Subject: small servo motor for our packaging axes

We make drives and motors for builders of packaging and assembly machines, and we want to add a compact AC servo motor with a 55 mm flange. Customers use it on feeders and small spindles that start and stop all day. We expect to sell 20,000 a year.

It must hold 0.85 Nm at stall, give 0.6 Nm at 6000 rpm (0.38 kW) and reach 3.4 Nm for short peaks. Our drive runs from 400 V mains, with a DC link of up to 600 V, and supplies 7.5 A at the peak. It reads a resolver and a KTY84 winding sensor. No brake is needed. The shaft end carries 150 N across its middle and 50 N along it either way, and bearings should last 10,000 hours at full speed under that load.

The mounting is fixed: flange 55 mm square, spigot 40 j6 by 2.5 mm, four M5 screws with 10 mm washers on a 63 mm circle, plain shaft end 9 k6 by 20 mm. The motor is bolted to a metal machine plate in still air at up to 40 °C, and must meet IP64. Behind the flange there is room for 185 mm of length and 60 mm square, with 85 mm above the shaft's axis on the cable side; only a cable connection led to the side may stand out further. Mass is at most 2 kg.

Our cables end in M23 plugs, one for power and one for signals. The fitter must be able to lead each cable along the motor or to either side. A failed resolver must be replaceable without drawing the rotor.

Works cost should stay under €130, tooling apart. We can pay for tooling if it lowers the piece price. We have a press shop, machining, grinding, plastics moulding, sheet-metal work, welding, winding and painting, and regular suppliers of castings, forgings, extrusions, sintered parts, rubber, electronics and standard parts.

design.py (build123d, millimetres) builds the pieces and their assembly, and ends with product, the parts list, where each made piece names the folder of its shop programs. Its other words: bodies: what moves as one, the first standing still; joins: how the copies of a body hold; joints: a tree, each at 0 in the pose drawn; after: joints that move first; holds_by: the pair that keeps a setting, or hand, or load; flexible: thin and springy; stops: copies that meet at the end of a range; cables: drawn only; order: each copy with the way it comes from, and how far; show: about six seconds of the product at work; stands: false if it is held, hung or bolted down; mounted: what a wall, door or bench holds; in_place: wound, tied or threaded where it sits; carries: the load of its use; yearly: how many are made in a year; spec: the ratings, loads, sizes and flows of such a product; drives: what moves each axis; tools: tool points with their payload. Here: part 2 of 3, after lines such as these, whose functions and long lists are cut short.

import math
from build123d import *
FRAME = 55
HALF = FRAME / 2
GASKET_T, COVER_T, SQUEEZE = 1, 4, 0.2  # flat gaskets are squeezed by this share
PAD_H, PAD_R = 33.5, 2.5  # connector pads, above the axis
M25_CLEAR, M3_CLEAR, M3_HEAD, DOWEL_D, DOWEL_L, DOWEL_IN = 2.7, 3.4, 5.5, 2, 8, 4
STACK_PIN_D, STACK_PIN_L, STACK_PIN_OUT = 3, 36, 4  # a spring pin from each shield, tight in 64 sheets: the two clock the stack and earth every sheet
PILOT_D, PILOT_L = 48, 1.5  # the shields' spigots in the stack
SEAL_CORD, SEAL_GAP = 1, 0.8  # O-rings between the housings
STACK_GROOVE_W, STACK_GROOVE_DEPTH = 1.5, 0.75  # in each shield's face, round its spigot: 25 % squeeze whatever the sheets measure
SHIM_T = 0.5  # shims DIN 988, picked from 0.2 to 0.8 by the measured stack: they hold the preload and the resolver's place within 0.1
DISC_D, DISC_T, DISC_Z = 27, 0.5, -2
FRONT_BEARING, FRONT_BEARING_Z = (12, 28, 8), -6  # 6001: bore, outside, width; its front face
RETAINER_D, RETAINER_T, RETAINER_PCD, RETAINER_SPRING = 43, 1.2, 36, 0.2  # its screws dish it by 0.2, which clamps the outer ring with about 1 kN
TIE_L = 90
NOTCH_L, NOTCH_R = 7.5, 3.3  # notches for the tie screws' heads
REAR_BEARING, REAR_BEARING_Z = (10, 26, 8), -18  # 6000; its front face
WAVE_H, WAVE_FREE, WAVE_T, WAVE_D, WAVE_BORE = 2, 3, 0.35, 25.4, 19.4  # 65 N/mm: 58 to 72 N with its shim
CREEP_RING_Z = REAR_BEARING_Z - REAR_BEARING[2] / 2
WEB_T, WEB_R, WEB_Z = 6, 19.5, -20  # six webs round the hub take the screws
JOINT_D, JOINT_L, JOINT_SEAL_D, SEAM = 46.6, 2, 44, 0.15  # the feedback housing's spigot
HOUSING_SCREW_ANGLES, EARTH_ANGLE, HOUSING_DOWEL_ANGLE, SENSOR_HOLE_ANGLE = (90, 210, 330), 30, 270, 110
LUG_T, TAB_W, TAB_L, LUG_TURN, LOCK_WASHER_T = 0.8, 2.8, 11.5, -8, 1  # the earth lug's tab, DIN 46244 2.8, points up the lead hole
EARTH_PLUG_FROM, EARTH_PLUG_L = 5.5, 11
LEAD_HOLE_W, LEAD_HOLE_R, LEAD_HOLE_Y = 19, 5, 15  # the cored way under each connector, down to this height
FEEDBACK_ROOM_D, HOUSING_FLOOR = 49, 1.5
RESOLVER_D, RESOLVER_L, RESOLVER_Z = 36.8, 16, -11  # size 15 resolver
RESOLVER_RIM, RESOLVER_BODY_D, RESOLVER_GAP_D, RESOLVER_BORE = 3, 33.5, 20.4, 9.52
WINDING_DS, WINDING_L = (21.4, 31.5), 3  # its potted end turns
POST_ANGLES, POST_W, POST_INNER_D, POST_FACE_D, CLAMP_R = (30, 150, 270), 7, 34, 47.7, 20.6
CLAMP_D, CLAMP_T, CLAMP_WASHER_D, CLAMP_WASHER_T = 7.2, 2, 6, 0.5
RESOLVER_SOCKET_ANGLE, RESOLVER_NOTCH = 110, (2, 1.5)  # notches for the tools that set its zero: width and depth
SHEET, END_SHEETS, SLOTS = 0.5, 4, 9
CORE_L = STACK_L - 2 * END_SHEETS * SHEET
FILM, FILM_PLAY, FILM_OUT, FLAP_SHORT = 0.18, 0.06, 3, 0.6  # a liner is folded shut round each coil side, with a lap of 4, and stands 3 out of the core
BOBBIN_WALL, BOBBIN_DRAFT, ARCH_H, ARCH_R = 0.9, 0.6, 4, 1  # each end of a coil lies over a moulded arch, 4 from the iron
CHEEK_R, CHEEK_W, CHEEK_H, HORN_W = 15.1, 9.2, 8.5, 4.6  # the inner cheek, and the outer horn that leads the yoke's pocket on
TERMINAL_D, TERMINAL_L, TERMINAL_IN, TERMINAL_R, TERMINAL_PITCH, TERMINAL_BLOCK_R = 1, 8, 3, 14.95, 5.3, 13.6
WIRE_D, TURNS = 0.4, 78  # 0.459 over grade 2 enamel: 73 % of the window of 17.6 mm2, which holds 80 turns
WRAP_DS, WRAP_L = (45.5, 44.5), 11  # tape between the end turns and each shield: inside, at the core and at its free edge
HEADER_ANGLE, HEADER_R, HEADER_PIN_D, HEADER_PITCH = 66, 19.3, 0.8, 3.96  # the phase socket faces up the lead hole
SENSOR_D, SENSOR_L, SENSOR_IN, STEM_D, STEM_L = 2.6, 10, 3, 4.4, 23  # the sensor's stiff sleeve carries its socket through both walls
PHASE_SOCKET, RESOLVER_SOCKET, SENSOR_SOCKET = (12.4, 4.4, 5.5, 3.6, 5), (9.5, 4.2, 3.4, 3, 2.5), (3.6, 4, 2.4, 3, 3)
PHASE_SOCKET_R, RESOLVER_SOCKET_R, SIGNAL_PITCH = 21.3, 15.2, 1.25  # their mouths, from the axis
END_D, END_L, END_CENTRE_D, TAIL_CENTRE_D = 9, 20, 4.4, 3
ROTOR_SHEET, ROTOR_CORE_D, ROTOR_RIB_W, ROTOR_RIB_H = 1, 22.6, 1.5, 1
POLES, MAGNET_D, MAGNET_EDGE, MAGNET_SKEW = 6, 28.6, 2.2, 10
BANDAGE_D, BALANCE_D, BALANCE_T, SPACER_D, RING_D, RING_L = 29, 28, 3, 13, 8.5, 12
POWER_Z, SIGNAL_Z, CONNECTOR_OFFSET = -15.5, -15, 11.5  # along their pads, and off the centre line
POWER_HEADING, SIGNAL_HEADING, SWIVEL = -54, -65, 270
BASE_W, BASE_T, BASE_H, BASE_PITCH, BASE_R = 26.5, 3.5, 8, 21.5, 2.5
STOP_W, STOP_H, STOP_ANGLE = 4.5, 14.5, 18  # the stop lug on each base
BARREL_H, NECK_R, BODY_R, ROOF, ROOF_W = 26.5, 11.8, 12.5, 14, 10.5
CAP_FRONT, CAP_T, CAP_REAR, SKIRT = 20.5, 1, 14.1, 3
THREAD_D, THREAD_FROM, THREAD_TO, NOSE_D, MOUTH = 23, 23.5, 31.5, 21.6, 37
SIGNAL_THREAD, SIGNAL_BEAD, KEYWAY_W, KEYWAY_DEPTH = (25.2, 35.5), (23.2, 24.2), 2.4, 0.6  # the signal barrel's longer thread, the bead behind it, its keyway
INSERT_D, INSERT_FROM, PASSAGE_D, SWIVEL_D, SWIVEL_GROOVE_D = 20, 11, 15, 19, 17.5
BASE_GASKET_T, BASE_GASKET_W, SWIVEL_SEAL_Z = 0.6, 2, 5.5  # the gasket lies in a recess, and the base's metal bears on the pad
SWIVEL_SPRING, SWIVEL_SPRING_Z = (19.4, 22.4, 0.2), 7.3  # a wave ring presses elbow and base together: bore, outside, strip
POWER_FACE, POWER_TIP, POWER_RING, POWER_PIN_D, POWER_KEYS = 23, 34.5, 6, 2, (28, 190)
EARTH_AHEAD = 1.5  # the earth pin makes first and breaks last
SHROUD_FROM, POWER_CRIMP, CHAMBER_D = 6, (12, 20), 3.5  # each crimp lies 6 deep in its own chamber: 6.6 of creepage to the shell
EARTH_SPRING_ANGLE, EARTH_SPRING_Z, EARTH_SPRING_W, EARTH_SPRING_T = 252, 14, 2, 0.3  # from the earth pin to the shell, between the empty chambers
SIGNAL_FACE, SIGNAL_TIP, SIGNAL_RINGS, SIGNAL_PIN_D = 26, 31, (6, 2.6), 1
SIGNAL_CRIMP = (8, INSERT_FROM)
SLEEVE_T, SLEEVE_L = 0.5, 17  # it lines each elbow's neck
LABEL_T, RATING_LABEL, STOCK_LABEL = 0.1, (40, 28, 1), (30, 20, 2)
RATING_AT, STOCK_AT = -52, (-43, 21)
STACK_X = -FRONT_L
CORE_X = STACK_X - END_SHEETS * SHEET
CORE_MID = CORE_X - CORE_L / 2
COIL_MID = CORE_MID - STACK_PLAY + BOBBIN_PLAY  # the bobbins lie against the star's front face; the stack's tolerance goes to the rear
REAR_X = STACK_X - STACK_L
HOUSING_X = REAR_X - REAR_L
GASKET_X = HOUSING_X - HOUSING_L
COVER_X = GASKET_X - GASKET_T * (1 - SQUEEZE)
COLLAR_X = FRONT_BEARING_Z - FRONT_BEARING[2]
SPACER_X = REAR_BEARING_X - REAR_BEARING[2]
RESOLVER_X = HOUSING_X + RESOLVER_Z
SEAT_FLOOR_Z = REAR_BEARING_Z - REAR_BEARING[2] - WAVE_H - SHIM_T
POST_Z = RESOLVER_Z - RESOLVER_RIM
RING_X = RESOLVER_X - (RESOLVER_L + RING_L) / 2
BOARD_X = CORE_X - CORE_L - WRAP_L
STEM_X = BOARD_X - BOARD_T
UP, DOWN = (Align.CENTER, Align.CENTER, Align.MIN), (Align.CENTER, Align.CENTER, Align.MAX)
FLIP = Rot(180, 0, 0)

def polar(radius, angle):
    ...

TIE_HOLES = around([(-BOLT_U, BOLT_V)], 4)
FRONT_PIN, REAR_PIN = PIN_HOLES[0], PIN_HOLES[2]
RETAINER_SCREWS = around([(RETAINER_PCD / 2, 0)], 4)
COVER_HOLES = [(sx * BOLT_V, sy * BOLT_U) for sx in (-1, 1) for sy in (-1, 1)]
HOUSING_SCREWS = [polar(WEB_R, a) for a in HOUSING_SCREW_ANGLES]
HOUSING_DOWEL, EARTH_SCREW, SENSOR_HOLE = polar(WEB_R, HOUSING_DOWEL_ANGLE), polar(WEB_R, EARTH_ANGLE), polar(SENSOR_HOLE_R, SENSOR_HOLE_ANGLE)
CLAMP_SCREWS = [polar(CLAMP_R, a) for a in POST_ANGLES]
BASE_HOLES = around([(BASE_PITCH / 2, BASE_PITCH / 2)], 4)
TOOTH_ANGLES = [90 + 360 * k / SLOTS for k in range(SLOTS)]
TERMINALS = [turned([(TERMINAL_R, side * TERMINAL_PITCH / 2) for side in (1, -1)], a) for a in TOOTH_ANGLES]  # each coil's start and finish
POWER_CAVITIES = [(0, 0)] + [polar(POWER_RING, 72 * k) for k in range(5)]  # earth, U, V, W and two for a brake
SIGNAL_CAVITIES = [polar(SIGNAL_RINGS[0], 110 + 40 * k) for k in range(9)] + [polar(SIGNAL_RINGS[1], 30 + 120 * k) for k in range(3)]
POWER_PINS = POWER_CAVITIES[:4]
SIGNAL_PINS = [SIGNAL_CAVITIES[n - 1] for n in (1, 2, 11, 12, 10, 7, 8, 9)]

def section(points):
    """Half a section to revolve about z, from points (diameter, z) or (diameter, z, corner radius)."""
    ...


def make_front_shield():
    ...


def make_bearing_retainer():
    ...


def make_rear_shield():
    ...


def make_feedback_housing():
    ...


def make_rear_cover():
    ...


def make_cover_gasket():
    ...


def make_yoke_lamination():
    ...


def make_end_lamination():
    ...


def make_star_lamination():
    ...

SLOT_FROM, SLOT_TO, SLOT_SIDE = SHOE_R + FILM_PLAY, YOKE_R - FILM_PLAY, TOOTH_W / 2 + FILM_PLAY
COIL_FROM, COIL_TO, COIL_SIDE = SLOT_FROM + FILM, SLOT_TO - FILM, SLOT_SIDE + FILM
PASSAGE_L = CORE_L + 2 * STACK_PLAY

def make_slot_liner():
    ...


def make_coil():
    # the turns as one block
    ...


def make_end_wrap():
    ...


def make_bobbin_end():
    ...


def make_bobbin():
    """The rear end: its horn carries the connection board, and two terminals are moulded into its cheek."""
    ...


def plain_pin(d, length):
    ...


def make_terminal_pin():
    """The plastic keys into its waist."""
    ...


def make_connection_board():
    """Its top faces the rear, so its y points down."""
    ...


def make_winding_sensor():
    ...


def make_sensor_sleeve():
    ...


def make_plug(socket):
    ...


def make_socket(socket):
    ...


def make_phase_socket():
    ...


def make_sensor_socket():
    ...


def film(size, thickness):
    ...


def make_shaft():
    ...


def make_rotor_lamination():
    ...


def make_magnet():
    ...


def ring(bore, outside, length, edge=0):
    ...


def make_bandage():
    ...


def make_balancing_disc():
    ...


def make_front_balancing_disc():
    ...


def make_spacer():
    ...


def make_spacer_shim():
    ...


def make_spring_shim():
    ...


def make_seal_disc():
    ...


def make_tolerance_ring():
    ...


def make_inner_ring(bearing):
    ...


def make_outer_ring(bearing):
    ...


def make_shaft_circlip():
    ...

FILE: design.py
def wave_ring(bore, outside, strip, height):
    # three waves, drawn a little into what they press and not at their free height
    rise = (height - strip) / 2
    rims = [Edge.make_spline([Vector(*polar(d / 2, a), rise * (1 + math.cos(math.radians(3 * a)))) for a in range(0, 360, 10)], periodic=True) for d in (bore, outside)]
    with BuildPart() as washer:
        add(Solid.extrude(Face.make_surface_from_curves(*rims), (0, 0, strip)))
        with Locations(Rot(0, 0, 30)):
            Box(outside, 1, 3 * height, align=(Align.MIN, Align.CENTER, Align.CENTER), mode=Mode.SUBTRACT)
    return washer.part


def make_wave_washer():
    return wave_ring(WAVE_BORE, WAVE_D, WAVE_T, WAVE_H + 0.2)


def resolver_notches(length, align):
    """Across a resolver half's rear face."""
    width, depth = RESOLVER_NOTCH
    return Pos(0, 0, depth - RESOLVER_L) * Rot(0, 0, RESOLVER_SOCKET_ANGLE - 90) * Box(length, width, depth, align=(align, Align.CENTER, Align.MAX), mode=Mode.PRIVATE)


def make_resolver_stator():
    """Size 15, with a rim for servo clamps."""
    floor = WINDING_L - RESOLVER_L
    with BuildPart() as stator:
        revolve(section([(RESOLVER_GAP_D, 0), (RESOLVER_D - 0.6, 0), (RESOLVER_D, -0.3), (RESOLVER_D, -RESOLVER_RIM), (RESOLVER_BODY_D, -RESOLVER_RIM),
                         (RESOLVER_BODY_D, -RESOLVER_L), (WINDING_DS[1], -RESOLVER_L), (WINDING_DS[1], floor), (RESOLVER_GAP_D, floor)]), Axis.Z)
        add(resolver_notches(RESOLVER_D, Align.CENTER), mode=Mode.SUBTRACT)
    return stator.part


def make_resolver_winding():
    inner, outer = WINDING_DS
    with BuildPart() as winding:
        revolve(section([(inner, 0, 1), (outer, 0, 1), (outer, WINDING_L), (inner, WINDING_L)]), Axis.Z)
    return winding.part


def make_resolver_rotor():
    """A rotary transformer and the laminated, wound pole ring on one sleeve."""
    d, hub = RESOLVER_GAP_D - 0.6, SPACER_D
    with BuildPart() as rotor:
        revolve(section([(RESOLVER_BORE, 0), (hub, 0), (hub, -1), (d, -1), (d, -6), (d - 3, -6), (d - 3, -8.5), (d, -8.5), (d, -13), (d - 3, -13), (d - 3, 1 - RESOLVER_L),
                         (hub, 1 - RESOLVER_L), (hub, -RESOLVER_L), (RESOLVER_BORE, -RESOLVER_L)]), Axis.Z)
        add(resolver_notches(RESOLVER_D, Align.MIN), mode=Mode.SUBTRACT)
    return rotor.part


def make_o_ring(bore, cord=SEAL_CORD):
    with BuildPart() as seal:
        Torus((bore + cord) / 2, cord / 2)
    return seal.part


def make_cap_screw(d, length):
    head, key = {2.5: (4.5, 2), 3: (M3_HEAD, 2.5)}[d]
    with BuildPart() as screw:
        revolve(section([(0, d), (head * 0.9, d), (head, d * 0.9), (head, 0), (d, 0), (d, 0.12 * d - length), (0.76 * d, -length), (0, -length)]), Axis.Z)
        with BuildSketch(Plane.XY.offset(d)):
            RegularPolygon(key / 2, 6, major_radius=False)
        extrude(amount=-0.55 * d, mode=Mode.SUBTRACT)
    return screw.part


def make_cover_screw():
    with BuildPart() as screw:
        revolve(section([(0, 2.4), (3.2, 2.4), (5.6, 1.1), (5.6, 0), (3, 0), (3, -9.64), (2.3, -10), (0, -10)]), Axis.Z)
        with Locations([Pos(0, 0, 2.4) * Rot(0, 0, a) for a in (0, 90)]):
            Box(3, 0.7, 1.4, align=DOWN, mode=Mode.SUBTRACT)
    return screw.part


def make_retainer_screw():
    with BuildPart() as screw:
        revolve(section([(0, 1.4), (1.9, 1.4), (4.3, 0.56), (4.7, 0.2), (4.7, 0), (2.5, 0), (2.5, -5.7), (1.9, -6), (0, -6)]), Axis.Z)
        with BuildSketch(Plane.XY.offset(1.4)):
            RegularPolygon(0.75, 6, major_radius=False)
        extrude(amount=-1, mode=Mode.SUBTRACT)
    return screw.part


def make_dowel():
    # the half that is pressed in has ridges to 2.15; drawn plain
    return plain_pin(DOWEL_D, DOWEL_L)


def make_stack_pin():
    # 3.3 across when free; drawn as its holes close it
    with BuildPart() as spring_pin:
        add(plain_pin(STACK_PIN_D, STACK_PIN_L))
        Cylinder(STACK_PIN_D / 2 - 0.6, STACK_PIN_L, align=UP, mode=Mode.SUBTRACT)
        Box(STACK_PIN_D, 0.3, STACK_PIN_L, align=(Align.MIN, Align.CENTER, Align.MIN), mode=Mode.SUBTRACT)
    return spring_pin.part


def make_servo_clamp():
    """Its flat faces the housing's wall, which keeps it from turning."""
    with BuildPart() as clamp:
        add(ring(M25_CLEAR, CLAMP_D, CLAMP_T))
        split(bisect_by=Plane.YZ.offset(CLAMP_WASHER_D / 2), keep=Keep.BOTTOM)
    return clamp.part


def make_clamp_washer():
    return ring(M25_CLEAR, CLAMP_WASHER_D, CLAMP_WASHER_T)  # pressed flat from 0.72


def make_lock_washer():
    return ring(3.1, 5.6, LOCK_WASHER_T)  # pressed flat


def make_earth_lug():
    with BuildPart() as lug:
        with BuildSketch() as blank:
            Circle(M3_HEAD / 2)
            Rectangle(TAB_W, TAB_L, align=(Align.CENTER, Align.MIN))
            chamfer(blank.vertices().group_by(Axis.Y)[-1], 0.5)
            Circle(1.6, mode=Mode.SUBTRACT)
        extrude(amount=LUG_T)
    return lug.part


def make_earth_plug():
    """A push-on receptacle and its crimp, built on the lug's tab."""
    with BuildPart() as receptacle:
        seat = Plane.XZ.offset(-EARTH_PLUG_FROM) * Pos(0, LUG_T / 2)
        with BuildSketch(seat):
            RectangleRounded(TAB_W + 0.9, LUG_T + 1.2, 0.6)
        extrude(amount=EARTH_PLUG_FROM - TAB_L - 0.5)
        with BuildSketch(seat):
            Circle(0.9)
        extrude(amount=-EARTH_PLUG_L)
        with BuildSketch(seat):
            Rectangle(TAB_W, LUG_T)
        extrude(amount=EARTH_PLUG_FROM - TAB_L, mode=Mode.SUBTRACT)
    return receptacle.part


# ---------------------------------------------------------------- Connectors: z up from the pad, the barrel along +x
BLOCKED = 35  # the middle of each swivel's blocked quarter, from its base's x: it faces the other connector
BASE_FOOT = BASE_GASKET_T * (1 - SQUEEZE)


def round_lead_hole(margin):
    with BuildSketch() as sketch:
        RectangleRounded(LEAD_HOLE_W + 2 * margin, LEAD_HOLE_W + 2 * margin, LEAD_HOLE_R + margin)
    return sketch.sketch


def make_connector_base():
    with BuildPart() as base:
        with BuildSketch():
            RectangleRounded(BASE_W, BASE_W, BASE_R)
        extrude(amount=BASE_H)
        revolve(section([(0, 0), (40, 0), (40, BASE_T), (35, BASE_T), (2 * NECK_R + 1.5, BASE_H), (0, BASE_H)]), Axis.Z, mode=Mode.INTERSECT)
        with Locations([(*p, BASE_T) for p in BASE_HOLES]):
            Cylinder(2.7, BASE_H, align=UP, mode=Mode.SUBTRACT)
            Hole(M25_CLEAR / 2)
        with BuildSketch(Plane.YZ.rotated((0, 0, STOP_ANGLE)).offset(NECK_R + 0.2)):
            with Locations((0, BASE_T - 1)):
                RectangleRounded(STOP_W, STOP_H - BASE_T + 1, 1.2, align=(Align.CENTER, Align.MIN))
        extrude(amount=2)
        bore = SWIVEL_D + 0.1
        revolve(section([(0, 0), (bore + 0.8, 0), (bore + 0.8, 2.6), (bore, 2.6), (bore, SWIVEL_SPRING_Z), (SWIVEL_SPRING[1] + 0.4, SWIVEL_SPRING_Z),
                         (SWIVEL_SPRING[1] + 0.4, BASE_H), (0, BASE_H)]), Axis.Z, mode=Mode.SUBTRACT)
        with BuildSketch():  # the foot round the gasket
            RectangleRounded(BASE_W - 0.4, BASE_W - 0.4, BASE_R - 0.2)
            add(round_lead_hole(BASE_GASKET_W + 0.2), mode=Mode.SUBTRACT)
            with Locations(BASE_HOLES):
                Circle(M25_CLEAR / 2, mode=Mode.SUBTRACT)
        extrude(amount=-BASE_FOOT)
    return base.part


def make_base_gasket():
    with BuildPart() as gasket:
        with BuildSketch():
            add(round_lead_hole(BASE_GASKET_W))
            add(round_lead_hole(0), mode=Mode.SUBTRACT)
        extrude(amount=BASE_GASKET_T)
    return gasket.part


def make_swivel_spring():
    return wave_ring(*SWIVEL_SPRING, BASE_H + 0.15 - SWIVEL_SPRING_Z)


def hood(inset, front):
    """The elbow's body: round, with a flat roof and belly, and rounded about the swivel at its rear."""
    r, w, roof = BODY_R - inset, ROOF_W / 2 - inset / 2, ROOF - inset
    with BuildPart() as body:
        with BuildSketch(Plane.YZ.offset(front)) as profile:
            with Locations((0, BARREL_H)):
                Circle(r)
                x, y = polar(r, 54)
                Polygon((0, 0), (x, y), (w, roof), (-w, roof), (-x, y), align=None)
            fillet(profile.vertices().group_by(Axis.Y)[-1], 1.5)
            Rectangle(2 * r, BARREL_H - THREAD_D / 2, align=(Align.CENTER, Align.MIN), mode=Mode.SUBTRACT)
        extrude(amount=-front - CAP_REAR - 1)
        with BuildPart(mode=Mode.INTERSECT):
            rear, top = 2 * (CAP_REAR - inset), BARREL_H + roof + 0.2
            revolve(section([(0, 0), (rear, 0), (rear, top, 2), (0, top)]), Axis.Z)
            Box(front + 1, rear + 1, top + 1, align=(Align.MIN, Align.CENTER, Align.MIN))
    return body.part


def cap_zone():
    """What the cap covers: the top and the rear of the elbow."""
    with BuildPart() as zone:
        with BuildSketch(Plane.XZ):
            Polygon((CAP_FRONT + 0.5, BARREL_H + 20), (-20, BARREL_H + 20), (-20, BARREL_H - SKIRT), (CAP_FRONT + 0.5, BARREL_H - SKIRT), align=None)
        extrude(amount=20, both=True)
    return zone.part


BARREL = Plane(origin=(0, 0, BARREL_H), x_dir=(0, 1, 0), z_dir=(1, 0, 0))


def elbow_with(thread, bead=()):
    """An elbow whose barrel is threaded between these two places."""
    with BuildPart() as elbow:
        add(hood(0, CAP_FRONT + 2))
        groove = SWIVEL_GROOVE_D
        neck = [(0, 1), (SWIVEL_D + 0.7, 1), (SWIVEL_D + 0.7, 2.6), (SWIVEL_D, 2.6), (SWIVEL_D, SWIVEL_SEAL_Z - 0.7), (groove, SWIVEL_SEAL_Z - 0.7), (groove, SWIVEL_SEAL_Z + 0.7),
                (SWIVEL_D, SWIVEL_SEAL_Z + 0.7), (SWIVEL_D, BASE_H + 0.05), (2 * NECK_R, BASE_H + 0.05), (2 * NECK_R, BARREL_H), (0, BARREL_H)]
        revolve(section(neck), Axis.Z)
        add(cap_zone(), mode=Mode.SUBTRACT)
        add(hood(CAP_T, CAP_FRONT + 1))
        # the nose that meets the base's lug
        half = (360 - SWIVEL) / 2 - math.degrees(math.atan2(STOP_W / 2, NECK_R + 0.2))
        with BuildSketch(Plane.XY.offset(BASE_H + 0.5)):
            Circle(NECK_R + 1.2)
            Polygon((0, 0), polar(30, STOP_ANGLE - BLOCKED - half), polar(30, STOP_ANGLE - BLOCKED + half), align=None, mode=Mode.INTERSECT)
        extrude(amount=2.5)
        with BuildPart(mode=Mode.PRIVATE) as barrel:
            revolve(section([(0, CAP_FRONT), (NOSE_D, CAP_FRONT), *bead, (NOSE_D, thread[0] - 0.3), (THREAD_D, thread[0] + 0.3), (THREAD_D, thread[1] - 0.6), (NOSE_D, thread[1]),
                             (NOSE_D, MOUTH - 0.3), (NOSE_D - 0.6, MOUTH), (0, MOUTH)]), Axis.Z)
        add(BARREL * barrel.part)
        with BuildPart(mode=Mode.PRIVATE) as bore:
            revolve(section([(0, -8), (PASSAGE_D + 2, -8), (PASSAGE_D + 2, INSERT_FROM), (INSERT_D, INSERT_FROM), (INSERT_D, MOUTH), (0, MOUTH)]), Axis.Z)
        add(BARREL * bore.part, mode=Mode.SUBTRACT)
        Cylinder(PASSAGE_D / 2, BARREL_H, align=UP, mode=Mode.SUBTRACT)
    return elbow.part


def make_connector_elbow():
    return elbow_with((THREAD_FROM, THREAD_TO))


def make_signal_elbow():
    rear, front = SIGNAL_BEAD
    with BuildPart() as elbow:
        add(elbow_with(SIGNAL_THREAD, [(NOSE_D, rear), (THREAD_D + 0.4, rear, 0.3), (THREAD_D + 0.4, front, 0.3), (NOSE_D, front)]))
        with BuildSketch(BARREL.offset(INSERT_FROM)), Locations((0, INSERT_D / 2)):
            RectangleRounded(KEYWAY_W, 2 * KEYWAY_DEPTH, 0.4)
        extrude(amount=MOUTH - INSERT_FROM, mode=Mode.SUBTRACT)
    return elbow.part


def make_connector_cap():
    with BuildPart() as cap:
        add(hood(0, CAP_FRONT))
        add(Pos(0, 0, 0.2) * cap_zone(), mode=Mode.INTERSECT)
        add(hood(CAP_T, CAP_FRONT + 1), mode=Mode.SUBTRACT)
        with Locations((CAP_FRONT - 6.5, 0, BARREL_H + ROOF)):  # the slot for a screwdriver, and the two slits that free its tongue
            Box(2, 4.5, 4, mode=Mode.SUBTRACT)
            with GridLocations(0, 4, 1, 2):
                Box(2.6, 0.5, 4, align=(Align.MIN, Align.CENTER, Align.CENTER), mode=Mode.SUBTRACT)
        with BuildSketch(Plane.XZ):  # the latch windows, and a slit that lets each latch spring
            with Locations((CAP_FRONT - 9.5, BARREL_H + 5.5)):
                RectangleRounded(10, 4.5, 1.5)
                with Locations((3, 0)):
                    Rectangle(1, 6.5, align=(Align.CENTER, Align.MAX))
        extrude(amount=20, both=True, mode=Mode.SUBTRACT)
    return cap.part


# Inserts and pins are built along the barrel: z from the swivel's axis toward the mouth, y up.
def make_power_insert():
    shroud = PASSAGE_D + 1.8
    with BuildPart() as insert:
        revolve(section([(0, SHROUD_FROM), (shroud, SHROUD_FROM), (shroud, INSERT_FROM), (INSERT_D, INSERT_FROM), (INSERT_D, MOUTH - 0.1), (INSERT_D - 2, MOUTH - 0.1),
                         (INSERT_D - 2, POWER_FACE), (0, POWER_FACE)]), Axis.Z)
        with Locations([Rot(0, 0, a) * Pos(INSERT_D / 2 - 1, 0, POWER_FACE) for a in POWER_KEYS]):
            Box(1.4, 3, MOUTH - 0.1 - POWER_FACE, align=UP)
        for k, cavity in enumerate(POWER_CAVITIES):
            with Locations((*cavity, SHROUD_FROM)):
                Cylinder(POWER_PIN_D / 2 + 0.5, POWER_FACE - SHROUD_FROM, align=UP, mode=Mode.SUBTRACT)
                Cylinder(CHAMBER_D / 2, POWER_CRIMP[1] - SHROUD_FROM + EARTH_AHEAD * (k == 0), align=UP, mode=Mode.SUBTRACT)
        with BuildSketch(Plane.XZ.rotated((0, 0, EARTH_SPRING_ANGLE))):  # room for the earth spring
            arm, rim = EARTH_SPRING_Z + EARTH_SPRING_T, INSERT_D / 2 - 1.4
            Polygon((0, 0), (INSERT_D, 0), (INSERT_D, arm + 7), (rim, arm + 7), (rim, arm), (0, arm), align=None)
        extrude(amount=EARTH_SPRING_W / 2 + 0.1, both=True, mode=Mode.SUBTRACT)
    return insert.part


def make_earth_spring():
    """Its collar grips the earth pin's crimp barrel; its tongue is drawn 0.15 into the elbow's bore."""
    barrel, t, wall = POWER_PIN_D + 0.8, EARTH_SPRING_T, INSERT_D / 2
    with BuildPart() as spring:
        with BuildSketch(Plane.XZ):
            root, crest = wall - 1, wall + 0.15
            Polygon((barrel / 2, 0), (root, 0), (crest, 5), (crest - 0.4, 6.2), (crest - 0.4 - t, 6.2), (crest - t, 5), (root - t, t), (barrel / 2, t), align=None)
        extrude(amount=EARTH_SPRING_W / 2, both=True)
        add(ring(barrel, barrel + 2 * t, 3))
    return spring.part


def make_signal_insert():
    with BuildPart() as insert:
        revolve(section([(0, INSERT_FROM), (INSERT_D, INSERT_FROM), (INSERT_D, SIGNAL_FACE - 3), (INSERT_D - 2.5, SIGNAL_FACE - 3), (INSERT_D - 2.5, SIGNAL_FACE), (0, SIGNAL_FACE)]), Axis.Z)
        with Locations((0, INSERT_D / 2 - 0.5, INSERT_FROM)):  # the key that clocks it in the elbow
            Box(KEYWAY_W - 0.6, 2 * KEYWAY_DEPTH + 0.8, 4, align=UP)
        with Locations((0, INSERT_D / 2 - 1.25, SIGNAL_FACE)):  # the keyway
            Box(2, 2, 3, align=DOWN, mode=Mode.SUBTRACT)
        with Locations([(*p, INSERT_FROM) for p in SIGNAL_CAVITIES]):
            Cylinder(SIGNAL_PIN_D / 2 + 0.5, SIGNAL_FACE - INSERT_FROM, align=UP, mode=Mode.SUBTRACT)
    return insert.part


def pin(d, crimp, face, tip):
    with BuildPart() as contact:
        rear, collar = crimp
        revolve(section([(0, rear), (d + 0.8, rear), (d + 0.8, collar - 1), (d + 1.4, collar - 1), (d + 1.4, collar), (d + 1, collar), (d + 1, face - 0.5),
                         (d, face - 0.5), (d, tip), (0, tip)]), Axis.Z)
        fillet(contact.edges().sort_by(Axis.Z)[-1], 0.45 * d)
    return contact.part


def make_power_pin():
    return pin(POWER_PIN_D, POWER_CRIMP, POWER_FACE, POWER_TIP)


def make_signal_pin():
    return pin(SIGNAL_PIN_D, SIGNAL_CRIMP, SIGNAL_FACE, SIGNAL_TIP)


def make_lead_sleeve():
    return ring(PASSAGE_D - 2 * SLEEVE_T, PASSAGE_D, SLEEVE_L)


def make_rating_label():
    return film(RATING_LABEL, LABEL_T)


def make_stock_label():
    return film(STOCK_LABEL, LABEL_T)


# ---------------------------------------------------------------- Places
def on_axis(x, at=(0, 0), turn=0):
    """A piece's z along the motor's axis at x; at is its place in the cross-section."""
    return Location(Plane(origin=(x, at[0], HALF + at[1]), x_dir=(0, 1, 0), z_dir=(1, 0, 0))) * Rot(0, 0, turn)


def on_tooth(angle):
    return on_axis(COIL_MID, turn=angle - 90)


def facing_out(x, socket, radius, angle):
    """The mouth of a socket that lies on a rear face at x, and opens away from the axis."""
    return on_axis(x - socket[2] / 2, turn=angle) * Location(Plane(origin=(radius, 0, 0), x_dir=(0, -1, 0), z_dir=(1, 0, 0)))


BASE_Z = HALF + PAD_H + BASE_FOOT
POWER_AT, SIGNAL_AT = (REAR_X + POWER_Z, CONNECTOR_OFFSET, BASE_Z), (HOUSING_X + SIGNAL_Z, -CONNECTOR_OFFSET, BASE_Z)
POWER, SIGNAL = Location(POWER_AT, POWER_HEADING), Location(SIGNAL_AT, SIGNAL_HEADING)
SHEETS, ROTOR_SHEETS = round(CORE_L / SHEET), round(CORE_L / ROTOR_SHEET)
ABOUT_TOOTH = Rot(0, 180, 0)
BOBBINS = [on_tooth(a) * ABOUT_TOOTH * Pos(0, 0, PASSAGE_L / 2) for a in TOOTH_ANGLES]
TERMINAL_X = COIL_MID - PASSAGE_L / 2 - CHEEK_H + TERMINAL_IN
PHASE_MOUTH = facing_out(STEM_X, PHASE_SOCKET, PHASE_SOCKET_R, HEADER_ANGLE)
RESOLVER_MOUTH = facing_out(RESOLVER_X - RESOLVER_L, RESOLVER_SOCKET, RESOLVER_SOCKET_R, RESOLVER_SOCKET_ANGLE)
SENSOR_MOUTH = on_axis(STEM_X - STEM_L - SENSOR_SOCKET[1], SENSOR_HOLE) * FLIP
RECESS_X = HOUSING_X + JOINT_L
EARTH = on_axis(REAR_X + WEB_Z, EARTH_SCREW, EARTH_ANGLE + LUG_TURN)

if __name__ == "__main__":
    yoke, star, end_sheet, rotor_sheet = make_yoke_lamination(), make_star_lamination(), make_end_lamination(), make_rotor_lamination()
    bobbin, front_end, liner, coil, magnet = make_bobbin(), make_bobbin_end(), make_slot_liner(), make_coil(), make_magnet()
    terminal, wrap, stack_pin, clamp, retainer_screw = make_terminal_pin(), make_end_wrap(), make_stack_pin(), make_servo_clamp(), make_retainer_screw()
    base, swivel_spring, cap, sleeve = make_connector_base(), make_swivel_spring(), make_connector_cap(), make_lead_sleeve()
    power_pin, signal_pin, washer = make_power_pin(), make_signal_pin(), make_clamp_washer()
    tie_screw, housing_screw, cover_screw = make_cap_screw(3, TIE_L), make_cap_screw(3, 10), make_cover_screw()
    small_screw = make_cap_screw(2.5, 8)
    stack_seal, swivel_seal, base_gasket = make_o_ring(PILOT_D), make_o_ring(SWIVEL_GROOVE_D), make_base_gasket()
    assembly = Compound(children=[
        on_axis(0) * make_front_shield(),  # Front shield-1
        on_axis(REAR_X) * make_rear_shield(),  # Rear shield-1
        on_axis(HOUSING_X) * make_feedback_housing(),  # Feedback housing-1
        on_axis(GASKET_X - GASKET_T * (1 - SQUEEZE / 2)) * make_cover_gasket(),  # Cover gasket-1
        on_axis(COVER_X) * make_rear_cover(),  # Rear cover-1
        on_axis(DISC_Z) * make_seal_disc(),  # Seal disc-1
        *[on_axis(CORE_X - SHEET * (k + 1)) * yoke for k in range(SHEETS)],  # Yoke lamination
        *[on_axis(x - SHEET * (k + 1)) * end_sheet for x in (STACK_X, CORE_X - CORE_L) for k in range(END_SHEETS)],  # End lamination
        *[on_axis(CORE_X - SHEET * (k + 1)) * star for k in range(SHEETS)],  # Star lamination
        on_axis(STACK_X + STACK_PIN_OUT - STACK_PIN_L, FRONT_PIN) * stack_pin,  # Stack pin-1
        on_axis(REAR_X - STACK_PIN_OUT, REAR_PIN) * stack_pin,  # Stack pin-2
        *[place * bobbin for place in BOBBINS],  # Bobbin
        *[on_tooth(a) * Pos(0, 0, PASSAGE_L / 2) * front_end for a in TOOTH_ANGLES],  # Bobbin end
        *[on_tooth(a) * side * liner for a in TOOTH_ANGLES for side in (Pos(), ABOUT_TOOTH)],  # Slot liner
        *[on_tooth(a) * coil for a in TOOTH_ANGLES],  # Coil
        *[on_axis(TERMINAL_X, p) * FLIP * terminal for pair in TERMINALS for p in pair],  # Terminal pin
        *[place * wrap for place in (on_axis(CORE_X), on_axis(CORE_X - CORE_L) * FLIP)],  # End wrap
        on_axis(BOARD_X) * FLIP * make_connection_board(),  # Connection board-1
        PHASE_MOUTH * make_phase_socket(),  # Phase socket-1
        PHASE_MOUTH * make_plug(PHASE_SOCKET),  # Phase plug-1
        on_axis(STEM_X - SENSOR_IN, SENSOR_HOLE) * make_winding_sensor(),  # Winding sensor-1
        on_axis(STEM_X - STEM_L, SENSOR_HOLE) * make_sensor_sleeve(),  # Sensor sleeve-1
        SENSOR_MOUTH * make_sensor_socket(),  # Sensor socket-1
        SENSOR_MOUTH * make_plug(SENSOR_SOCKET),  # Sensor plug-1
        *[on_axis(x) * stack_seal for x in (STACK_X + STACK_GROOVE_DEPTH / 2, REAR_X - STACK_GROOVE_DEPTH / 2)],  # Stack seal
        on_axis(RECESS_X - SEAL_GAP / 2) * make_o_ring(JOINT_SEAL_D),  # Housing seal-1
        on_axis(0) * make_shaft(),  # Shaft-1
        *[on_axis(CORE_X - ROTOR_SHEET * (k + 1)) * rotor_sheet for k in range(ROTOR_SHEETS // 2)],  # Rotor lamination
        *[on_axis(CORE_MID - ROTOR_SHEET * k, turn=MAGNET_SKEW) * FLIP * rotor_sheet for k in range(ROTOR_SHEETS // 2)],  # Rotor lamination
        *[on_axis(CORE_MID - row * CORE_L / 2, turn=360 * k / POLES + row * MAGNET_SKEW) * magnet for row in (0, 1) for k in range(POLES)],  # Magnet
        on_axis(CORE_X - CORE_L) * make_bandage(),  # Bandage-1
        on_axis(CORE_X) * make_front_balancing_disc(),  # Front balancing disc-1
        on_axis(CORE_X - CORE_L - BALANCE_T) * make_balancing_disc(),  # Balancing disc-1
        on_axis(COLLAR_X) * make_inner_ring(FRONT_BEARING),  # Front inner ring-1
        on_axis(COLLAR_X) * make_outer_ring(FRONT_BEARING),  # Front outer ring-1
        on_axis(SPACER_X) * make_inner_ring(REAR_BEARING),  # Rear inner ring-1
        on_axis(SPACER_X) * make_outer_ring(REAR_BEARING),  # Rear outer ring-1

        on_axis(FRONT_BEARING_Z) * make_shaft_circlip(),  # Shaft circlip-1
        on_axis(COLLAR_X - RETAINER_T) * make_bearing_retainer(),  # Bearing retainer-1
        *[on_axis(COLLAR_X - RETAINER_T, p) * FLIP * retainer_screw for p in RETAINER_SCREWS],  # Retainer screw
        on_axis(REAR_X + CREEP_RING_Z) * make_o_ring(REAR_BEARING[1]),  # Bearing O-ring-1
        on_axis(REAR_X + SEAT_FLOOR_Z) * make_spring_shim(),  # Spring shim-1
        on_axis(REAR_X + SEAT_FLOOR_Z + SHIM_T) * make_wave_washer(),  # Wave washer-1
        on_axis(SPACER_X - SHIM_T) * make_spacer_shim(),  # Spacer shim-1
        on_axis(RESOLVER_X) * make_spacer(),  # Spacer-1
        on_axis(RING_X) * make_tolerance_ring(),  # Tolerance ring-1
        on_axis(RESOLVER_X) * make_resolver_rotor(),  # Resolver rotor-1
        on_axis(RESOLVER_X) * make_resolver_stator(),  # Resolver stator-1
        on_axis(RESOLVER_X - RESOLVER_L) * make_resolver_winding(),  # Resolver winding-1
        RESOLVER_MOUTH * make_socket(RESOLVER_SOCKET),  # Resolver socket-1
        RESOLVER_MOUTH * make_plug(RESOLVER_SOCKET),  # Resolver plug-1
        *[on_axis(HOUSING_X + POST_Z, p, a) * FLIP * clamp for p, a in zip(CLAMP_SCREWS, POST_ANGLES)],  # Servo clamp
        *[on_axis(HOUSING_X + POST_Z - CLAMP_T, p) * FLIP * washer for p in CLAMP_SCREWS],  # Clamp washer
        *[on_axis(HOUSING_X + POST_Z - CLAMP_T - CLAMP_WASHER_T, p) * FLIP * small_screw for p in CLAMP_SCREWS],  # Clamp screw
        *[on_axis(HOUSING_X + NOTCH_L, p) * FLIP * tie_screw for p in TIE_HOLES],  # Tie screw
        *[on_axis(HOUSING_X - HOUSING_FLOOR, p) * FLIP * housing_screw for p in HOUSING_SCREWS],  # Housing screw
        *[on_axis(COVER_X - COVER_T, p) * FLIP * cover_screw for p in COVER_HOLES],  # Cover screw
        on_axis(RECESS_X + DOWEL_IN - DOWEL_L, HOUSING_DOWEL) * make_dowel(),  # Dowel-1
        EARTH * make_earth_lug(),  # Earth lug-1
        EARTH * make_earth_plug(),  # Earth plug-1
        EARTH * Pos(0, 0, LUG_T) * make_lock_washer(),  # Lock washer-1
        EARTH * Pos(0, 0, LUG_T + LOCK_WASHER_T) * make_cap_screw(3, 8),  # Earth screw-1
        *[Location(at, turn) * base for at, turn in ((POWER_AT, 180), (SIGNAL_AT, 0))],  # Connector base
        POWER * make_connector_elbow(),  # Connector elbow-1
        SIGNAL * make_signal_elbow(),  # Signal elbow-1
        *[Pos(*at) * Pos(0, 0, SWIVEL_SPRING_Z) * swivel_spring for at in (POWER_AT, SIGNAL_AT)],  # Swivel spring
        *[place * cap for place in (POWER, SIGNAL)],  # Connector cap
        *[Pos(x, y, z - BASE_GASKET_T * (1 - SQUEEZE / 2)) * base_gasket for x, y, z in (POWER_AT, SIGNAL_AT)],  # Base gasket
        *[place * Pos(0, 0, SWIVEL_SEAL_Z) * swivel_seal for place in (POWER, SIGNAL)],  # Swivel seal
        *[Pos(*at) * Pos(*p, BASE_T) * small_screw for at in (POWER_AT, SIGNAL_AT) for p in BASE_HOLES],  # Connector screw
        *[place * sleeve for place in (POWER, SIGNAL)],  # Lead sleeve
        POWER * BARREL.location * make_power_insert(),  # Power insert-1
        SIGNAL * BARREL.location * make_signal_insert(),  # Signal insert-1
        *[POWER * BARREL.location * Pos(*p, EARTH_AHEAD * (k == 0)) * power_pin for k, p in enumerate(POWER_PINS)],  # Power pin
        POWER * BARREL.location * Pos(0, 0, EARTH_SPRING_Z) * Rot(0, 0, EARTH_SPRING_ANGLE) * make_earth_spring(),  # Earth spring-1
        *[SIGNAL * BARREL.location * Pos(*p) * signal_pin for p in SIGNAL_PINS],  # Signal pin
        Pos(RATING_AT, 0, FRAME) * make_rating_label(),  # Rating label-1
        Pos(STOCK_AT[0], -HALF, STOCK_AT[1]) * Rot(90, 0, 0) * make_stock_label(),  # Stock label-1
    ])


# ---------------------------------------------------------------- Wiring
POWER_LEAD_D, SIGNAL_LEAD_D = 1.3, 0.7
# One open turn in each neck gives 25 of spare lead, to plug it in and for the swivel: its radius, and height and slope every 60 degrees
SLACK_R, SLACK_TURN = 5.3, [(-1.5, 1.1), (1.6, 0.3), (3.1, 0.26), (4.6, 0.26), (6.1, 0.26), (7.6, 0.3), (10, 0.9)]
POWER_SLACK_AT, SIGNAL_SLACK_AT = (355, 65, 125, 200), (45, 90, 270, 0, 315, 180, 225, 135)  # where each lead enters that turn
FORWARD, BACK, RISE = [1, 0, 0], [-1, 0, 0], [0, 0, 1]


def way(angle):
    return [0, *polar(1, angle)]


def through(place, point, heading, body="frame"):
    """A cable's point and direction, given in a place's own axes."""
    at = (place * Pos(*point)).position
    return [body, list(at), list(((place * Pos(Vector(point) + Vector(heading))).position - at).normalized())]


def coil_ends(bobbin):
    """The start wire, up its groove, and the finish wire, off the last layer; each is wrapped round its terminal and soldered."""
    side, top, cheek = TERMINAL_PITCH / 2, CHEEK_H + 1, SLOT_FROM - WIRE_D / 4
    start = [((0, cheek, ARCH_H + WIRE_D), RISE), ((0, cheek, CHEEK_H - 0.6), RISE), ((side - TERMINAL_D / 2, TERMINAL_R, top), (1, -0.5, 0))]
    finish = [((-1, COIL_TO - 3, ARCH_H + 3.2), (0, -1, 0.8)), ((-side, TERMINAL_R + TERMINAL_D / 2, top), (-0.4, -1, 0.2))]
    return [[through(bobbin, *p) for p in wire] for wire in (start, finish)]


def up_to_pin(place, body, enters, cavity, chamber, crimp):
    """Once round the lined neck, then straight into the pin's crimp."""
    u, v = cavity
    turn = [through(place, (*polar(SLACK_R, enters + 60 * k), z), (*polar(1, enters + 60 * k + 90), slope), body if k > 3 else "frame")
            for k, (z, slope) in enumerate(SLACK_TURN)]
    x, y = polar(SLACK_R, enters + 50)
    rising = through(place, (min(x, -0.4), y, SLEEVE_L + 2), RISE, body)
    return [*turn, rising, *[through(place, (x, u, BARREL_H + v), FORWARD, body) for x in (chamber, crimp)]]


def phase_lead(k):
    start = through(PHASE_MOUTH, ((k - 1) * HEADER_PITCH, 0, PHASE_SOCKET[4]), RISE)
    return [start, *up_to_pin(POWER, "power elbow", POWER_SLACK_AT[k + 1], POWER_PINS[k + 1], SHROUD_FROM, POWER_CRIMP[0])]


def earth_lead():
    start = through(EARTH, (0, EARTH_PLUG_FROM + EARTH_PLUG_L, LUG_T / 2), (0, 1, 0))
    return [start, *up_to_pin(POWER, "power elbow", POWER_SLACK_AT[0], POWER_PINS[0], SHROUD_FROM, POWER_CRIMP[0] + EARTH_AHEAD)]


def signal_end(k):
    return up_to_pin(SIGNAL, "signal elbow", SIGNAL_SLACK_AT[k], SIGNAL_PINS[k], SIGNAL_CRIMP[0] - 2, SIGNAL_CRIMP[0])


def resolver_lead(k):
    """Out of the plug, and forward over the resolver to the lead hole; the bow lets the stator turn 10 degrees either way."""
    x, out = (k - 2.5) * SIGNAL_PITCH, RESOLVER_SOCKET[4]
    bow = [((x, 0, out), RISE), ((x, -3.2, out + 3.2), (0, -1, 0)), ((x, -7, out + 3.2), (0, -1, 0)), ((x, -11, out + 7.2), RISE)]
    return [*[through(RESOLVER_MOUTH, *p) for p in bow], *signal_end(k)]


def sensor_wire(side):
    """Inside the sleeve, from the sensor to its socket."""
    inside = SENSOR_SOCKET[1] + SENSOR_IN
    return [through(SENSOR_MOUTH, (side * SIGNAL_PITCH / 2, 0, z), RISE) for z in (SENSOR_IN - STEM_L - SENSOR_SOCKET[1], -inside)]


def sensor_lead(side, k):
    x, out = side * SIGNAL_PITCH / 2, SENSOR_SOCKET[4]
    return [through(SENSOR_MOUTH, (x, 0, out), RISE), through(SENSOR_MOUTH, (x, -3.2, out + 3.2), (0, -1, 0)), *signal_end(k)]


def copies(name, count, first=1):
    return [f"{name}-{k}" for k in range(first, first + count)]


def bonded(names):
    return [[a, b, "glue"] for a, b in zip(names, names[1:])]


def put(names, source, travel):
    return {"put": [names] if isinstance(names, str) else names, "from": source, "travel": travel}


def stacked(names):
    """Sheets laid one on the other, from the front to the rear."""
    return [{"put": names[:1]}] + [put(name, BACK, 10) for name in names[1:]]


HOUSING_SHEETS = copies("End lamination", END_SHEETS) + copies("Yoke lamination", SHEETS) + copies("End lamination", END_SHEETS, END_SHEETS + 1)
STAR_SHEETS, CORE_SHEETS = copies("Star lamination", SHEETS), copies("Rotor lamination", ROTOR_SHEETS)
MAGNETS, DISCS = copies("Magnet", 2 * POLES), ["Front balancing disc-1", "Balancing disc-1"]
PINNED = round((STACK_PIN_L - STACK_PIN_OUT) / SHEET) - 1  # the sheets that a stack pin grips
RESOLVER = "frameless resolver size 15, 3 speeds, 7 V 10 kHz"
RECEPTACLE = "M23 angled rotatable receptacle housing, 630 V, IP67"
PLUG = {"material": "PA6-GF30 V0", "finish": "#efe9d8 plastic"}
PHASE_PAIR, RESOLVER_PAIR, SENSOR_PAIR = "3 ways, pitch 3.96, 600 V 10 A", "6 ways, pitch 1.25, 50 V 1 A", "2 ways, pitch 1.25, 50 V 1 A"
CAST, ZINC, STACK = "#9a9c9a aluminium", "#9fadb2 zinc", "#85786f steel"
POWER_WAY, SIGNAL_WAY = ([*polar(1, a), 0] for a in (POWER_HEADING, SIGNAL_HEADING))
POWER_FREE, SIGNAL_FREE = BLOCKED - POWER_HEADING, BLOCKED - 180 - SIGNAL_HEADING  # to the middle of each swivel's range


def coil_steps(k):
    """The bobbin is moulded over its terminals. It is wound on a mandrel with the liners' flaps open; the wire is baked firm, and the flaps are folded shut."""
    sides = [put(f"Slot liner-{2 * k - n}", way(TOOTH_ANGLES[k - 1] + side), 5) for n, side in ((1, -90), (0, 90))]
    return [{"put": copies("Terminal pin", 2, 2 * k - 1)}, put(f"Bobbin-{k}", FORWARD, 8), *sides, put(f"Bobbin end-{k}", FORWARD, 8), {"put": [f"Coil-{k}"], "in_place": "wound"}]


def connector_steps(n, elbow, insert, contacts, ahead, plugs):
    """The connector is wired on the bench: crimp, latch, feed the leads in at the mouth, draw the insert home, load the plugs. It is held beside its pad while they go in."""
    screws = copies("Connector screw", 4, 4 * n - 3)
    return [
        {"group": insert, "steps": [{"put": [insert + "-1"]}, *[put(names, [-v for v in ahead], 30) for names in contacts]]},
        {"group": f"connector {n}", "steps": [
            {"put": [f"Connector base-{n}", elbow, f"Connector cap-{n}", f"Swivel seal-{n}", f"Swivel spring-{n}"]},
            put(f"Lead sleeve-{n}", [0, 0, -1], 20), put(f"Base gasket-{n}", [0, 0, -1], 5), put("@" + insert, ahead, 35)]},
        *plugs, put(f"@connector {n}", RISE, 20),
        *[{"put": [name], "path": [[0, 0, 8.2], [0.1 * x, 0.1 * y, 0], [0, 0, 40]]} for name, (x, y) in zip(screws[:3], BASE_HOLES)],
        {"put": screws[3:], "path": [[0, 0, 8.2], [2 * BASE_HOLES[3][0], 2 * BASE_HOLES[3][1], 0], [0, 0, 40]]}]


def unplugged(name, angle, travel):
    """A plug's way: out of its socket, and up the lead hole."""
    return {"put": [name], "path": [[travel * v for v in way(angle)], [0, 0, 30]]}


product = {
    "name": "Compact AC servo motor, 55 mm flange",
    "yearly": 20000,
    "pieces": {
        "Front shield": {"folder": "front_shield", "material": "aluminium A380", "finish": CAST},
        "Rear shield": {"folder": "rear_shield", "material": "aluminium A380", "finish": CAST},
        "Feedback housing": {"folder": "feedback_housing", "material": "aluminium A380", "finish": CAST},
        "Rear cover": {"folder": "rear_cover", "material": "aluminium A380", "finish": CAST},
        "Cover gasket": {"folder": "cover_gasket", "material": "rubber FKM", "finish": "black rubber"},  # 60 Shore A
        "Seal disc": {"folder": "seal_disc", "material": "stainless steel 430", "finish": "#7d858c steel"},
        "Bearing retainer": {"folder": "bearing_retainer", "material": "spring steel", "finish": "blackened steel"},
        # the stator's sheets are fully processed strip, bought with a bonding varnish that insulates them; the rotor's carry a steady flux
        "Yoke lamination": {"folder": "yoke_lamination", "material": "electrical steel M400-50A", "finish": STACK},
        "End lamination": {"folder": "end_lamination", "material": "electrical steel M400-50A", "finish": STACK},
        "Star lamination": {"folder": "star_lamination", "material": "electrical steel M400-50A", "finish": STACK},
        "Rotor lamination": {"folder": "rotor_lamination", "material": "steel DC01", "finish": "steel"},
        "Bobbin": {"folder": "bobbin", "material": "PPS-GF40 V0", "finish": "#e4dcc4 plastic"},
        "Bobbin end": {"folder": "bobbin_end", "material": "PPS-GF40 V0", "finish": "#e4dcc4 plastic"},
        "Slot liner": {"folder": "slot_liner", "material": "PEN", "finish": "#f0ead6 plastic"},
        "Connection board": {"folder": "connection_board", "material": "FR4", "finish": "green plastic"},
        "Shaft": {"folder": "shaft", "material": "steel C45", "finish": "steel"},
        "Balancing disc": {"folder": "balancing_disc", "material": "brass C360", "finish": "brass"},
        "Front balancing disc": {"folder": "front_balancing_disc", "material": "brass C360", "finish": "brass"},
        "Spacer": {"folder": "spacer", "material": "free-cutting steel 11SMnPb30", "finish": "steel"},
        "Rating label": {"folder": "rating_label", "material": "PET", "finish": "#d9d214 plastic"},
        "Stock label": {"folder": "stock_label", "material": "PET", "finish": "#e8dfc8 plastic"},
        "Coil": {"bought": f"self-bonding enamelled copper winding wire {WIRE_D} mm, grade 2, class H, {TURNS} turns", "material": "copper", "finish": "copper", "grams": 12.2},
        "End wrap": {"bought": f"aramid insulating tape {FILM} x {WRAP_L}, class F", "finish": "#f0ead6 plastic", "grams": 0.3},
        "Bandage": {"bought": "glass banding tape 0.2 mm with epoxy resin, class F", "finish": "#b9b56a plastic", "grams": 1.7},
        "Winding sensor": {"bought": "temperature sensor KTY84-130 in a closed double PTFE sleeve, reinforced insulation, 4 kV", "finish": "#3060b0 plastic", "grams": 0.3},
        "Terminal pin": {"bought": f"tinned bobbin terminal pin {TERMINAL_D} x {TERMINAL_L}, waisted for moulding in", "material": "phosphor bronze", "finish": "zinc steel"},
        "Phase socket": {"bought": f"keyed right-angle board connector, {PHASE_PAIR}", **PLUG, "grams": 0.7},
        "Phase plug": {"bought": f"keyed latching crimp plug, {PHASE_PAIR}", **PLUG, "grams": 0.9},
        "Sensor socket": {"bought": f"keyed round in-line connector, {SENSOR_PAIR}", **PLUG, "grams": 0.1},
        "Sensor plug": {"bought": f"keyed latching crimp plug, {SENSOR_PAIR}", **PLUG, "grams": 0.1},
        "Resolver plug": {"bought": f"keyed latching crimp plug, {RESOLVER_PAIR}", **PLUG, "grams": 0.2},
        "Magnet": {"bought": "NdFeB arc magnet N42UH, 25 x 11.7 x 3, epoxy coated", "material": "steel", "finish": "#3a3c40 steel", "grams": 5.9},
        # both bearings have two contact seals, clearance C3 and grease for 150 C; named by their size alone
        "Front inner ring": {"bought": "BEARING 6001"},
        "Front outer ring": {"bought": "BEARING 6001"},
        "Rear inner ring": {"bought": "BEARING 6000"},
        "Rear outer ring": {"bought": "BEARING 6000"},
        "Shaft circlip": {"bought": "circlip DIN 471 12x1", "material": "spring steel", "finish": "blackened steel", "flexible": True},
        "Spring shim": {"bought": f"shim ring DIN 988 19x26x{SHIM_T}", "material": "steel DC01", "finish": "steel"},
        "Spacer shim": {"bought": f"shim ring DIN 988 10x16x{SHIM_T}", "material": "steel DC01", "finish": "steel"},
        "Wave washer": {"bought": f"gap-type wave spring for 26 mm bearings, {WAVE_D} x {WAVE_BORE} x {WAVE_T}, free height {WAVE_FREE}, 65 N at {WAVE_H}",
                        "material": "spring steel", "finish": "blackened steel", "flexible": True},
        "Tolerance ring": {"bought": "split tolerance ring 8.5 x 9.52 x 12, strip 0.2", "material": "stainless spring steel 301", "finish": "steel", "grams": 0.6, "flexible": True},
        "Resolver stator": {"bought": RESOLVER, "material": "steel", "finish": "steel", "grams": 56},
        "Resolver winding": {"bought": RESOLVER, "material": "PBT-GF30", "finish": "#a5602c plastic", "grams": 6},
        "Resolver socket": {"bought": RESOLVER, **PLUG, "grams": 0.2},
        "Resolver rotor": {"bought": RESOLVER, "material": "steel", "finish": "copper", "grams": 23},
        "Stack seal": {"bought": "ORING 48x1", "material": "rubber FKM"},
        "Bearing O-ring": {"bought": "ORING 26x1", "material": "rubber FKM"},
        "Housing seal": {"bought": "ORING 44x1", "material": "rubber FKM"},
        "Base gasket": {"bought": "flange gasket for M23 receptacles, FKM 0.6", "material": "rubber FKM", "finish": "black rubber"},
        "Swivel seal": {"bought": RECEPTACLE, "material": "rubber FKM", "finish": "black rubber"},
        "Swivel spring": {"bought": RECEPTACLE, "material": "stainless spring steel 301", "finish": "steel", "flexible": True},
        "Tie screw": {"bought": f"long socket-head tie screw M3 x {TIE_L}, class 8.8", "material": "bolt steel 23MnB4", "finish": "zinc steel",
                      "threads": [{"male": True, "d": 3, "pitch": 0.5, "from": [0, 0, 18 - TIE_L], "to": [0, 0, -TIE_L]}]},
        "Housing screw": {"bought": "ISO4762 M3x10"},
        "Cover screw": {"bought": "ISO7045 M3x10", "finish": "zinc steel"},
        "Earth screw": {"bought": "ISO4762 M3x8"},
        "Lock washer": {"bought": "spring lock washer DIN 7980 3", "material": "spring steel", "finish": "zinc steel"},
        "Connector screw": {"bought": "ISO4762 M2.5x8", "finish": "zinc steel"},
        "Retainer screw": {"bought": "ISO7380 M2.5x6"},
        "Clamp screw": {"bought": "ISO4762 M2.5x8"},
        "Servo clamp": {"bought": f"synchro clamp {CLAMP_D} x {CLAMP_T} with a flat, for M2.5", "material": "stainless steel 303", "finish": "steel"},
        "Clamp washer": {"bought": "conical spring washer DIN 6796 2.5", "material": "spring steel", "finish": "blackened steel"},
        "Stack pin": {"bought": f"slotted spring pin ISO 8752 {STACK_PIN_D}x{STACK_PIN_L}", "material": "spring steel", "finish": "steel"},
        "Dowel": {"bought": f"half-length taper grooved pin ISO 8745 {DOWEL_D}x{DOWEL_L}", "material": "free-cutting steel 11SMnPb30", "finish": "steel"},
        "Earth lug": {"bought": "screw-on earth tab terminal 2.8 x 0.8, for M3", "material": "brass C260", "finish": "zinc steel"},
        "Earth plug": {"bought": "locking push-on crimp terminal 2.8 x 0.8", "material": "brass C260", "finish": "zinc steel"},
        "Connector base": {"bought": RECEPTACLE, "material": "zinc", "finish": ZINC, "grams": 18},
        "Connector elbow": {"bought": RECEPTACLE, "material": "zinc", "finish": ZINC, "grams": 50},  # its M23 x 1 thread takes the inverter cable's plug
        "Signal elbow": {"bought": RECEPTACLE, "material": "zinc", "finish": ZINC, "grams": 50},
        "Connector cap": {"bought": RECEPTACLE, "material": "zinc", "finish": ZINC, "grams": 13},
        "Lead sleeve": {"bought": "silicone glass sleeving 14 mm", "material": "silicone", "finish": "#c9b98f rubber", "grams": 0.5},
        "Sensor sleeve": {"bought": f"glass-epoxy insulating tube {STEM_D} x {STEM_L}, class F", "finish": "#c9b98f plastic", "grams": 0.4},
        "Power insert": {"bought": "M23 power contact insert, 6 ways, 630 V", "material": "PA6", "finish": "#6a1c20 plastic", "grams": 5},
        "Earth spring": {"bought": "earth contact spring for M23 power inserts", "material": "phosphor bronze", "finish": "zinc steel", "flexible": True},
        "Signal insert": {"bought": "M23 signal contact insert, 12 ways, 160 V", "material": "PA6", "finish": "#2c2428 plastic", "grams": 4},
        "Power pin": {"bought": "M23 power connector contact, crimp pin 2 mm, gold-plated, 630 V 20 A", "material": "brass C360", "finish": "gold"},
        "Signal pin": {"bought": "M23 signal connector contact, crimp pin 1 mm, gold-plated, 160 V 7 A", "material": "brass C360", "finish": "gold"},
    },
    "bodies": {
        "frame": ["Front shield-1"],
        "rotor": ["Shaft-1", *CORE_SHEETS, *MAGNETS, "Bandage-1", *DISCS, "Front inner ring-1", "Rear inner ring-1", "Shaft circlip-1",
                  "Spacer shim-1", "Spacer-1", "Tolerance ring-1", "Resolver rotor-1"],
        "power elbow": ["Connector elbow-1", "Connector cap-1", "Swivel seal-1", "Lead sleeve-1", "Power insert-1", "Earth spring-1", *copies("Power pin", len(POWER_PINS))],
        "signal elbow": ["Signal elbow-1", "Connector cap-2", "Swivel seal-2", "Lead sleeve-2", "Signal insert-1", *copies("Signal pin", len(SIGNAL_PINS))],
    },
    "joins": [
        *bonded(HOUSING_SHEETS), *bonded(STAR_SHEETS),
        *[[f"Bobbin end-{k}", "Star lamination-1", "glue"] for k in range(1, SLOTS + 1)],
        *[[f"Coil-{k}", f"{end}-{k}", "glue"] for k in range(1, SLOTS + 1) for end in ("Bobbin", "Bobbin end")],
        *[[f"Slot liner-{2 * k - n}", f"Coil-{k}", "glue"] for k in range(1, SLOTS + 1) for n in (1, 0)],
        *[[f"End wrap-{n}", f"{end}-{k}", "glue"] for n, end in ((1, "Bobbin end"), (2, "Bobbin")) for k in (1, 4, 7)],
        *[[f"Star lamination-{k}", f"Yoke lamination-{k}", "press"] for k in (1, SHEETS // 2, SHEETS)],
        *[["Stack pin-1", name, "press"] for name in ("Front shield-1", HOUSING_SHEETS[0], HOUSING_SHEETS[SHEETS // 2], HOUSING_SHEETS[PINNED - 1])],
        *[["Stack pin-2", name, "press"] for name in ("Rear shield-1", HOUSING_SHEETS[-1], HOUSING_SHEETS[SHEETS // 2], HOUSING_SHEETS[-PINNED])],
        *[[name, f"Bobbin-{k // 2 + 1}", "overmould"] for k, name in enumerate(copies("Terminal pin", 2 * SLOTS))],
        *[[name, "Connection board-1", "solder"] for name in (*copies("Terminal pin", 2 * SLOTS), "Phase socket-1")],
        *[["Sensor sleeve-1", name, "glue"] for name in ("Connection board-1", "Winding sensor-1", "Sensor socket-1")],
        *[[name, "Shaft-1", "press"] for name in (*CORE_SHEETS, *DISCS, "Front inner ring-1", "Rear inner ring-1")],
        *[[name, CORE_SHEETS[ROTOR_SHEETS // 4 + (k >= POLES) * ROTOR_SHEETS // 2], "glue"] for k, name in enumerate(MAGNETS)],
        *[["Bandage-1", name, "glue"] for name in MAGNETS],
        # the tolerance ring is sprung into its groove, and grips it once the rotor squeezes its waves
        ["Tolerance ring-1", "Shaft-1", "press"], ["Resolver rotor-1", "Tolerance ring-1", "press"], ["Shaft circlip-1", "Shaft-1", "snap"],
        *[[name, "Resolver stator-1", "clamp"] for name in copies("Servo clamp", 3)],
        ["Front outer ring-1", "Front shield-1", "press"], ["Seal disc-1", "Front shield-1", "glue"],
        ["Dowel-1", "Rear shield-1", "press"], ["Lead sleeve-1", "Connector elbow-1", "press"], ["Lead sleeve-2", "Signal elbow-1", "press"],
        ["Power insert-1", "Connector elbow-1", "press"], ["Signal insert-1", "Signal elbow-1", "press"], ["Earth spring-1", "Power pin-1", "press"],
        *[[f"{name} plug-1", f"{name} socket-1", "press"] for name in ("Phase", "Resolver", "Sensor")], ["Earth plug-1", "Earth lug-1", "press"],
        *[[name, "Power insert-1", "press"] for name in copies("Power pin", len(POWER_PINS))],
        *[[name, "Signal insert-1", "press"] for name in copies("Signal pin", len(SIGNAL_PINS))],
        ["Rating label-1", "Yoke lamination-50", "glue"], ["Stock label-1", "Yoke lamination-30", "glue"],
    ],
    "joints": [
        {"name": "shaft", "type": "hinge", "on": "frame", "moves": "rotor", "at": [0, 0, HALF], "axis": FORWARD},
        # a barrel can pass over the other connector's base only while that connector points away
        {"name": "power swivel", "type": "hinge", "on": "frame", "moves": "power elbow", "at": POWER_AT, "axis": RISE,
         "range": [POWER_FREE - SWIVEL / 2, POWER_FREE + SWIVEL / 2], "after": {"signal swivel": -60}, "holds_by": ["Swivel seal-1", "Connector base-1"]},
        {"name": "signal swivel", "type": "hinge", "on": "frame", "moves": "signal elbow", "at": SIGNAL_AT, "axis": RISE,
         "range": [SIGNAL_FREE - SWIVEL / 2, SIGNAL_FREE + SWIVEL / 2], "after": {"power swivel": 100}, "holds_by": ["Swivel seal-2", "Connector base-2"]},
    ],
    "stops": [{"joint": joint, "at": middle + side * SWIVEL / 2, "between": [elbow, f"Connector base-{n}"]}
              for n, elbow, joint, middle in ((1, "Connector elbow-1", "power swivel", POWER_FREE), (2, "Signal elbow-1", "signal swivel", SIGNAL_FREE)) for side in (-1, 1)],
    "drives": [{"joint": "shaft", "by": ["Coil-1", "Magnet-1"], "rated": 0.6, "peak": 3.4, "speed": 6000 * 6, "brake": False}],
    "tools": [{"on": "Shaft-1", "at": [END_L / 2, 0, HALF], "payload_kg": 15}],
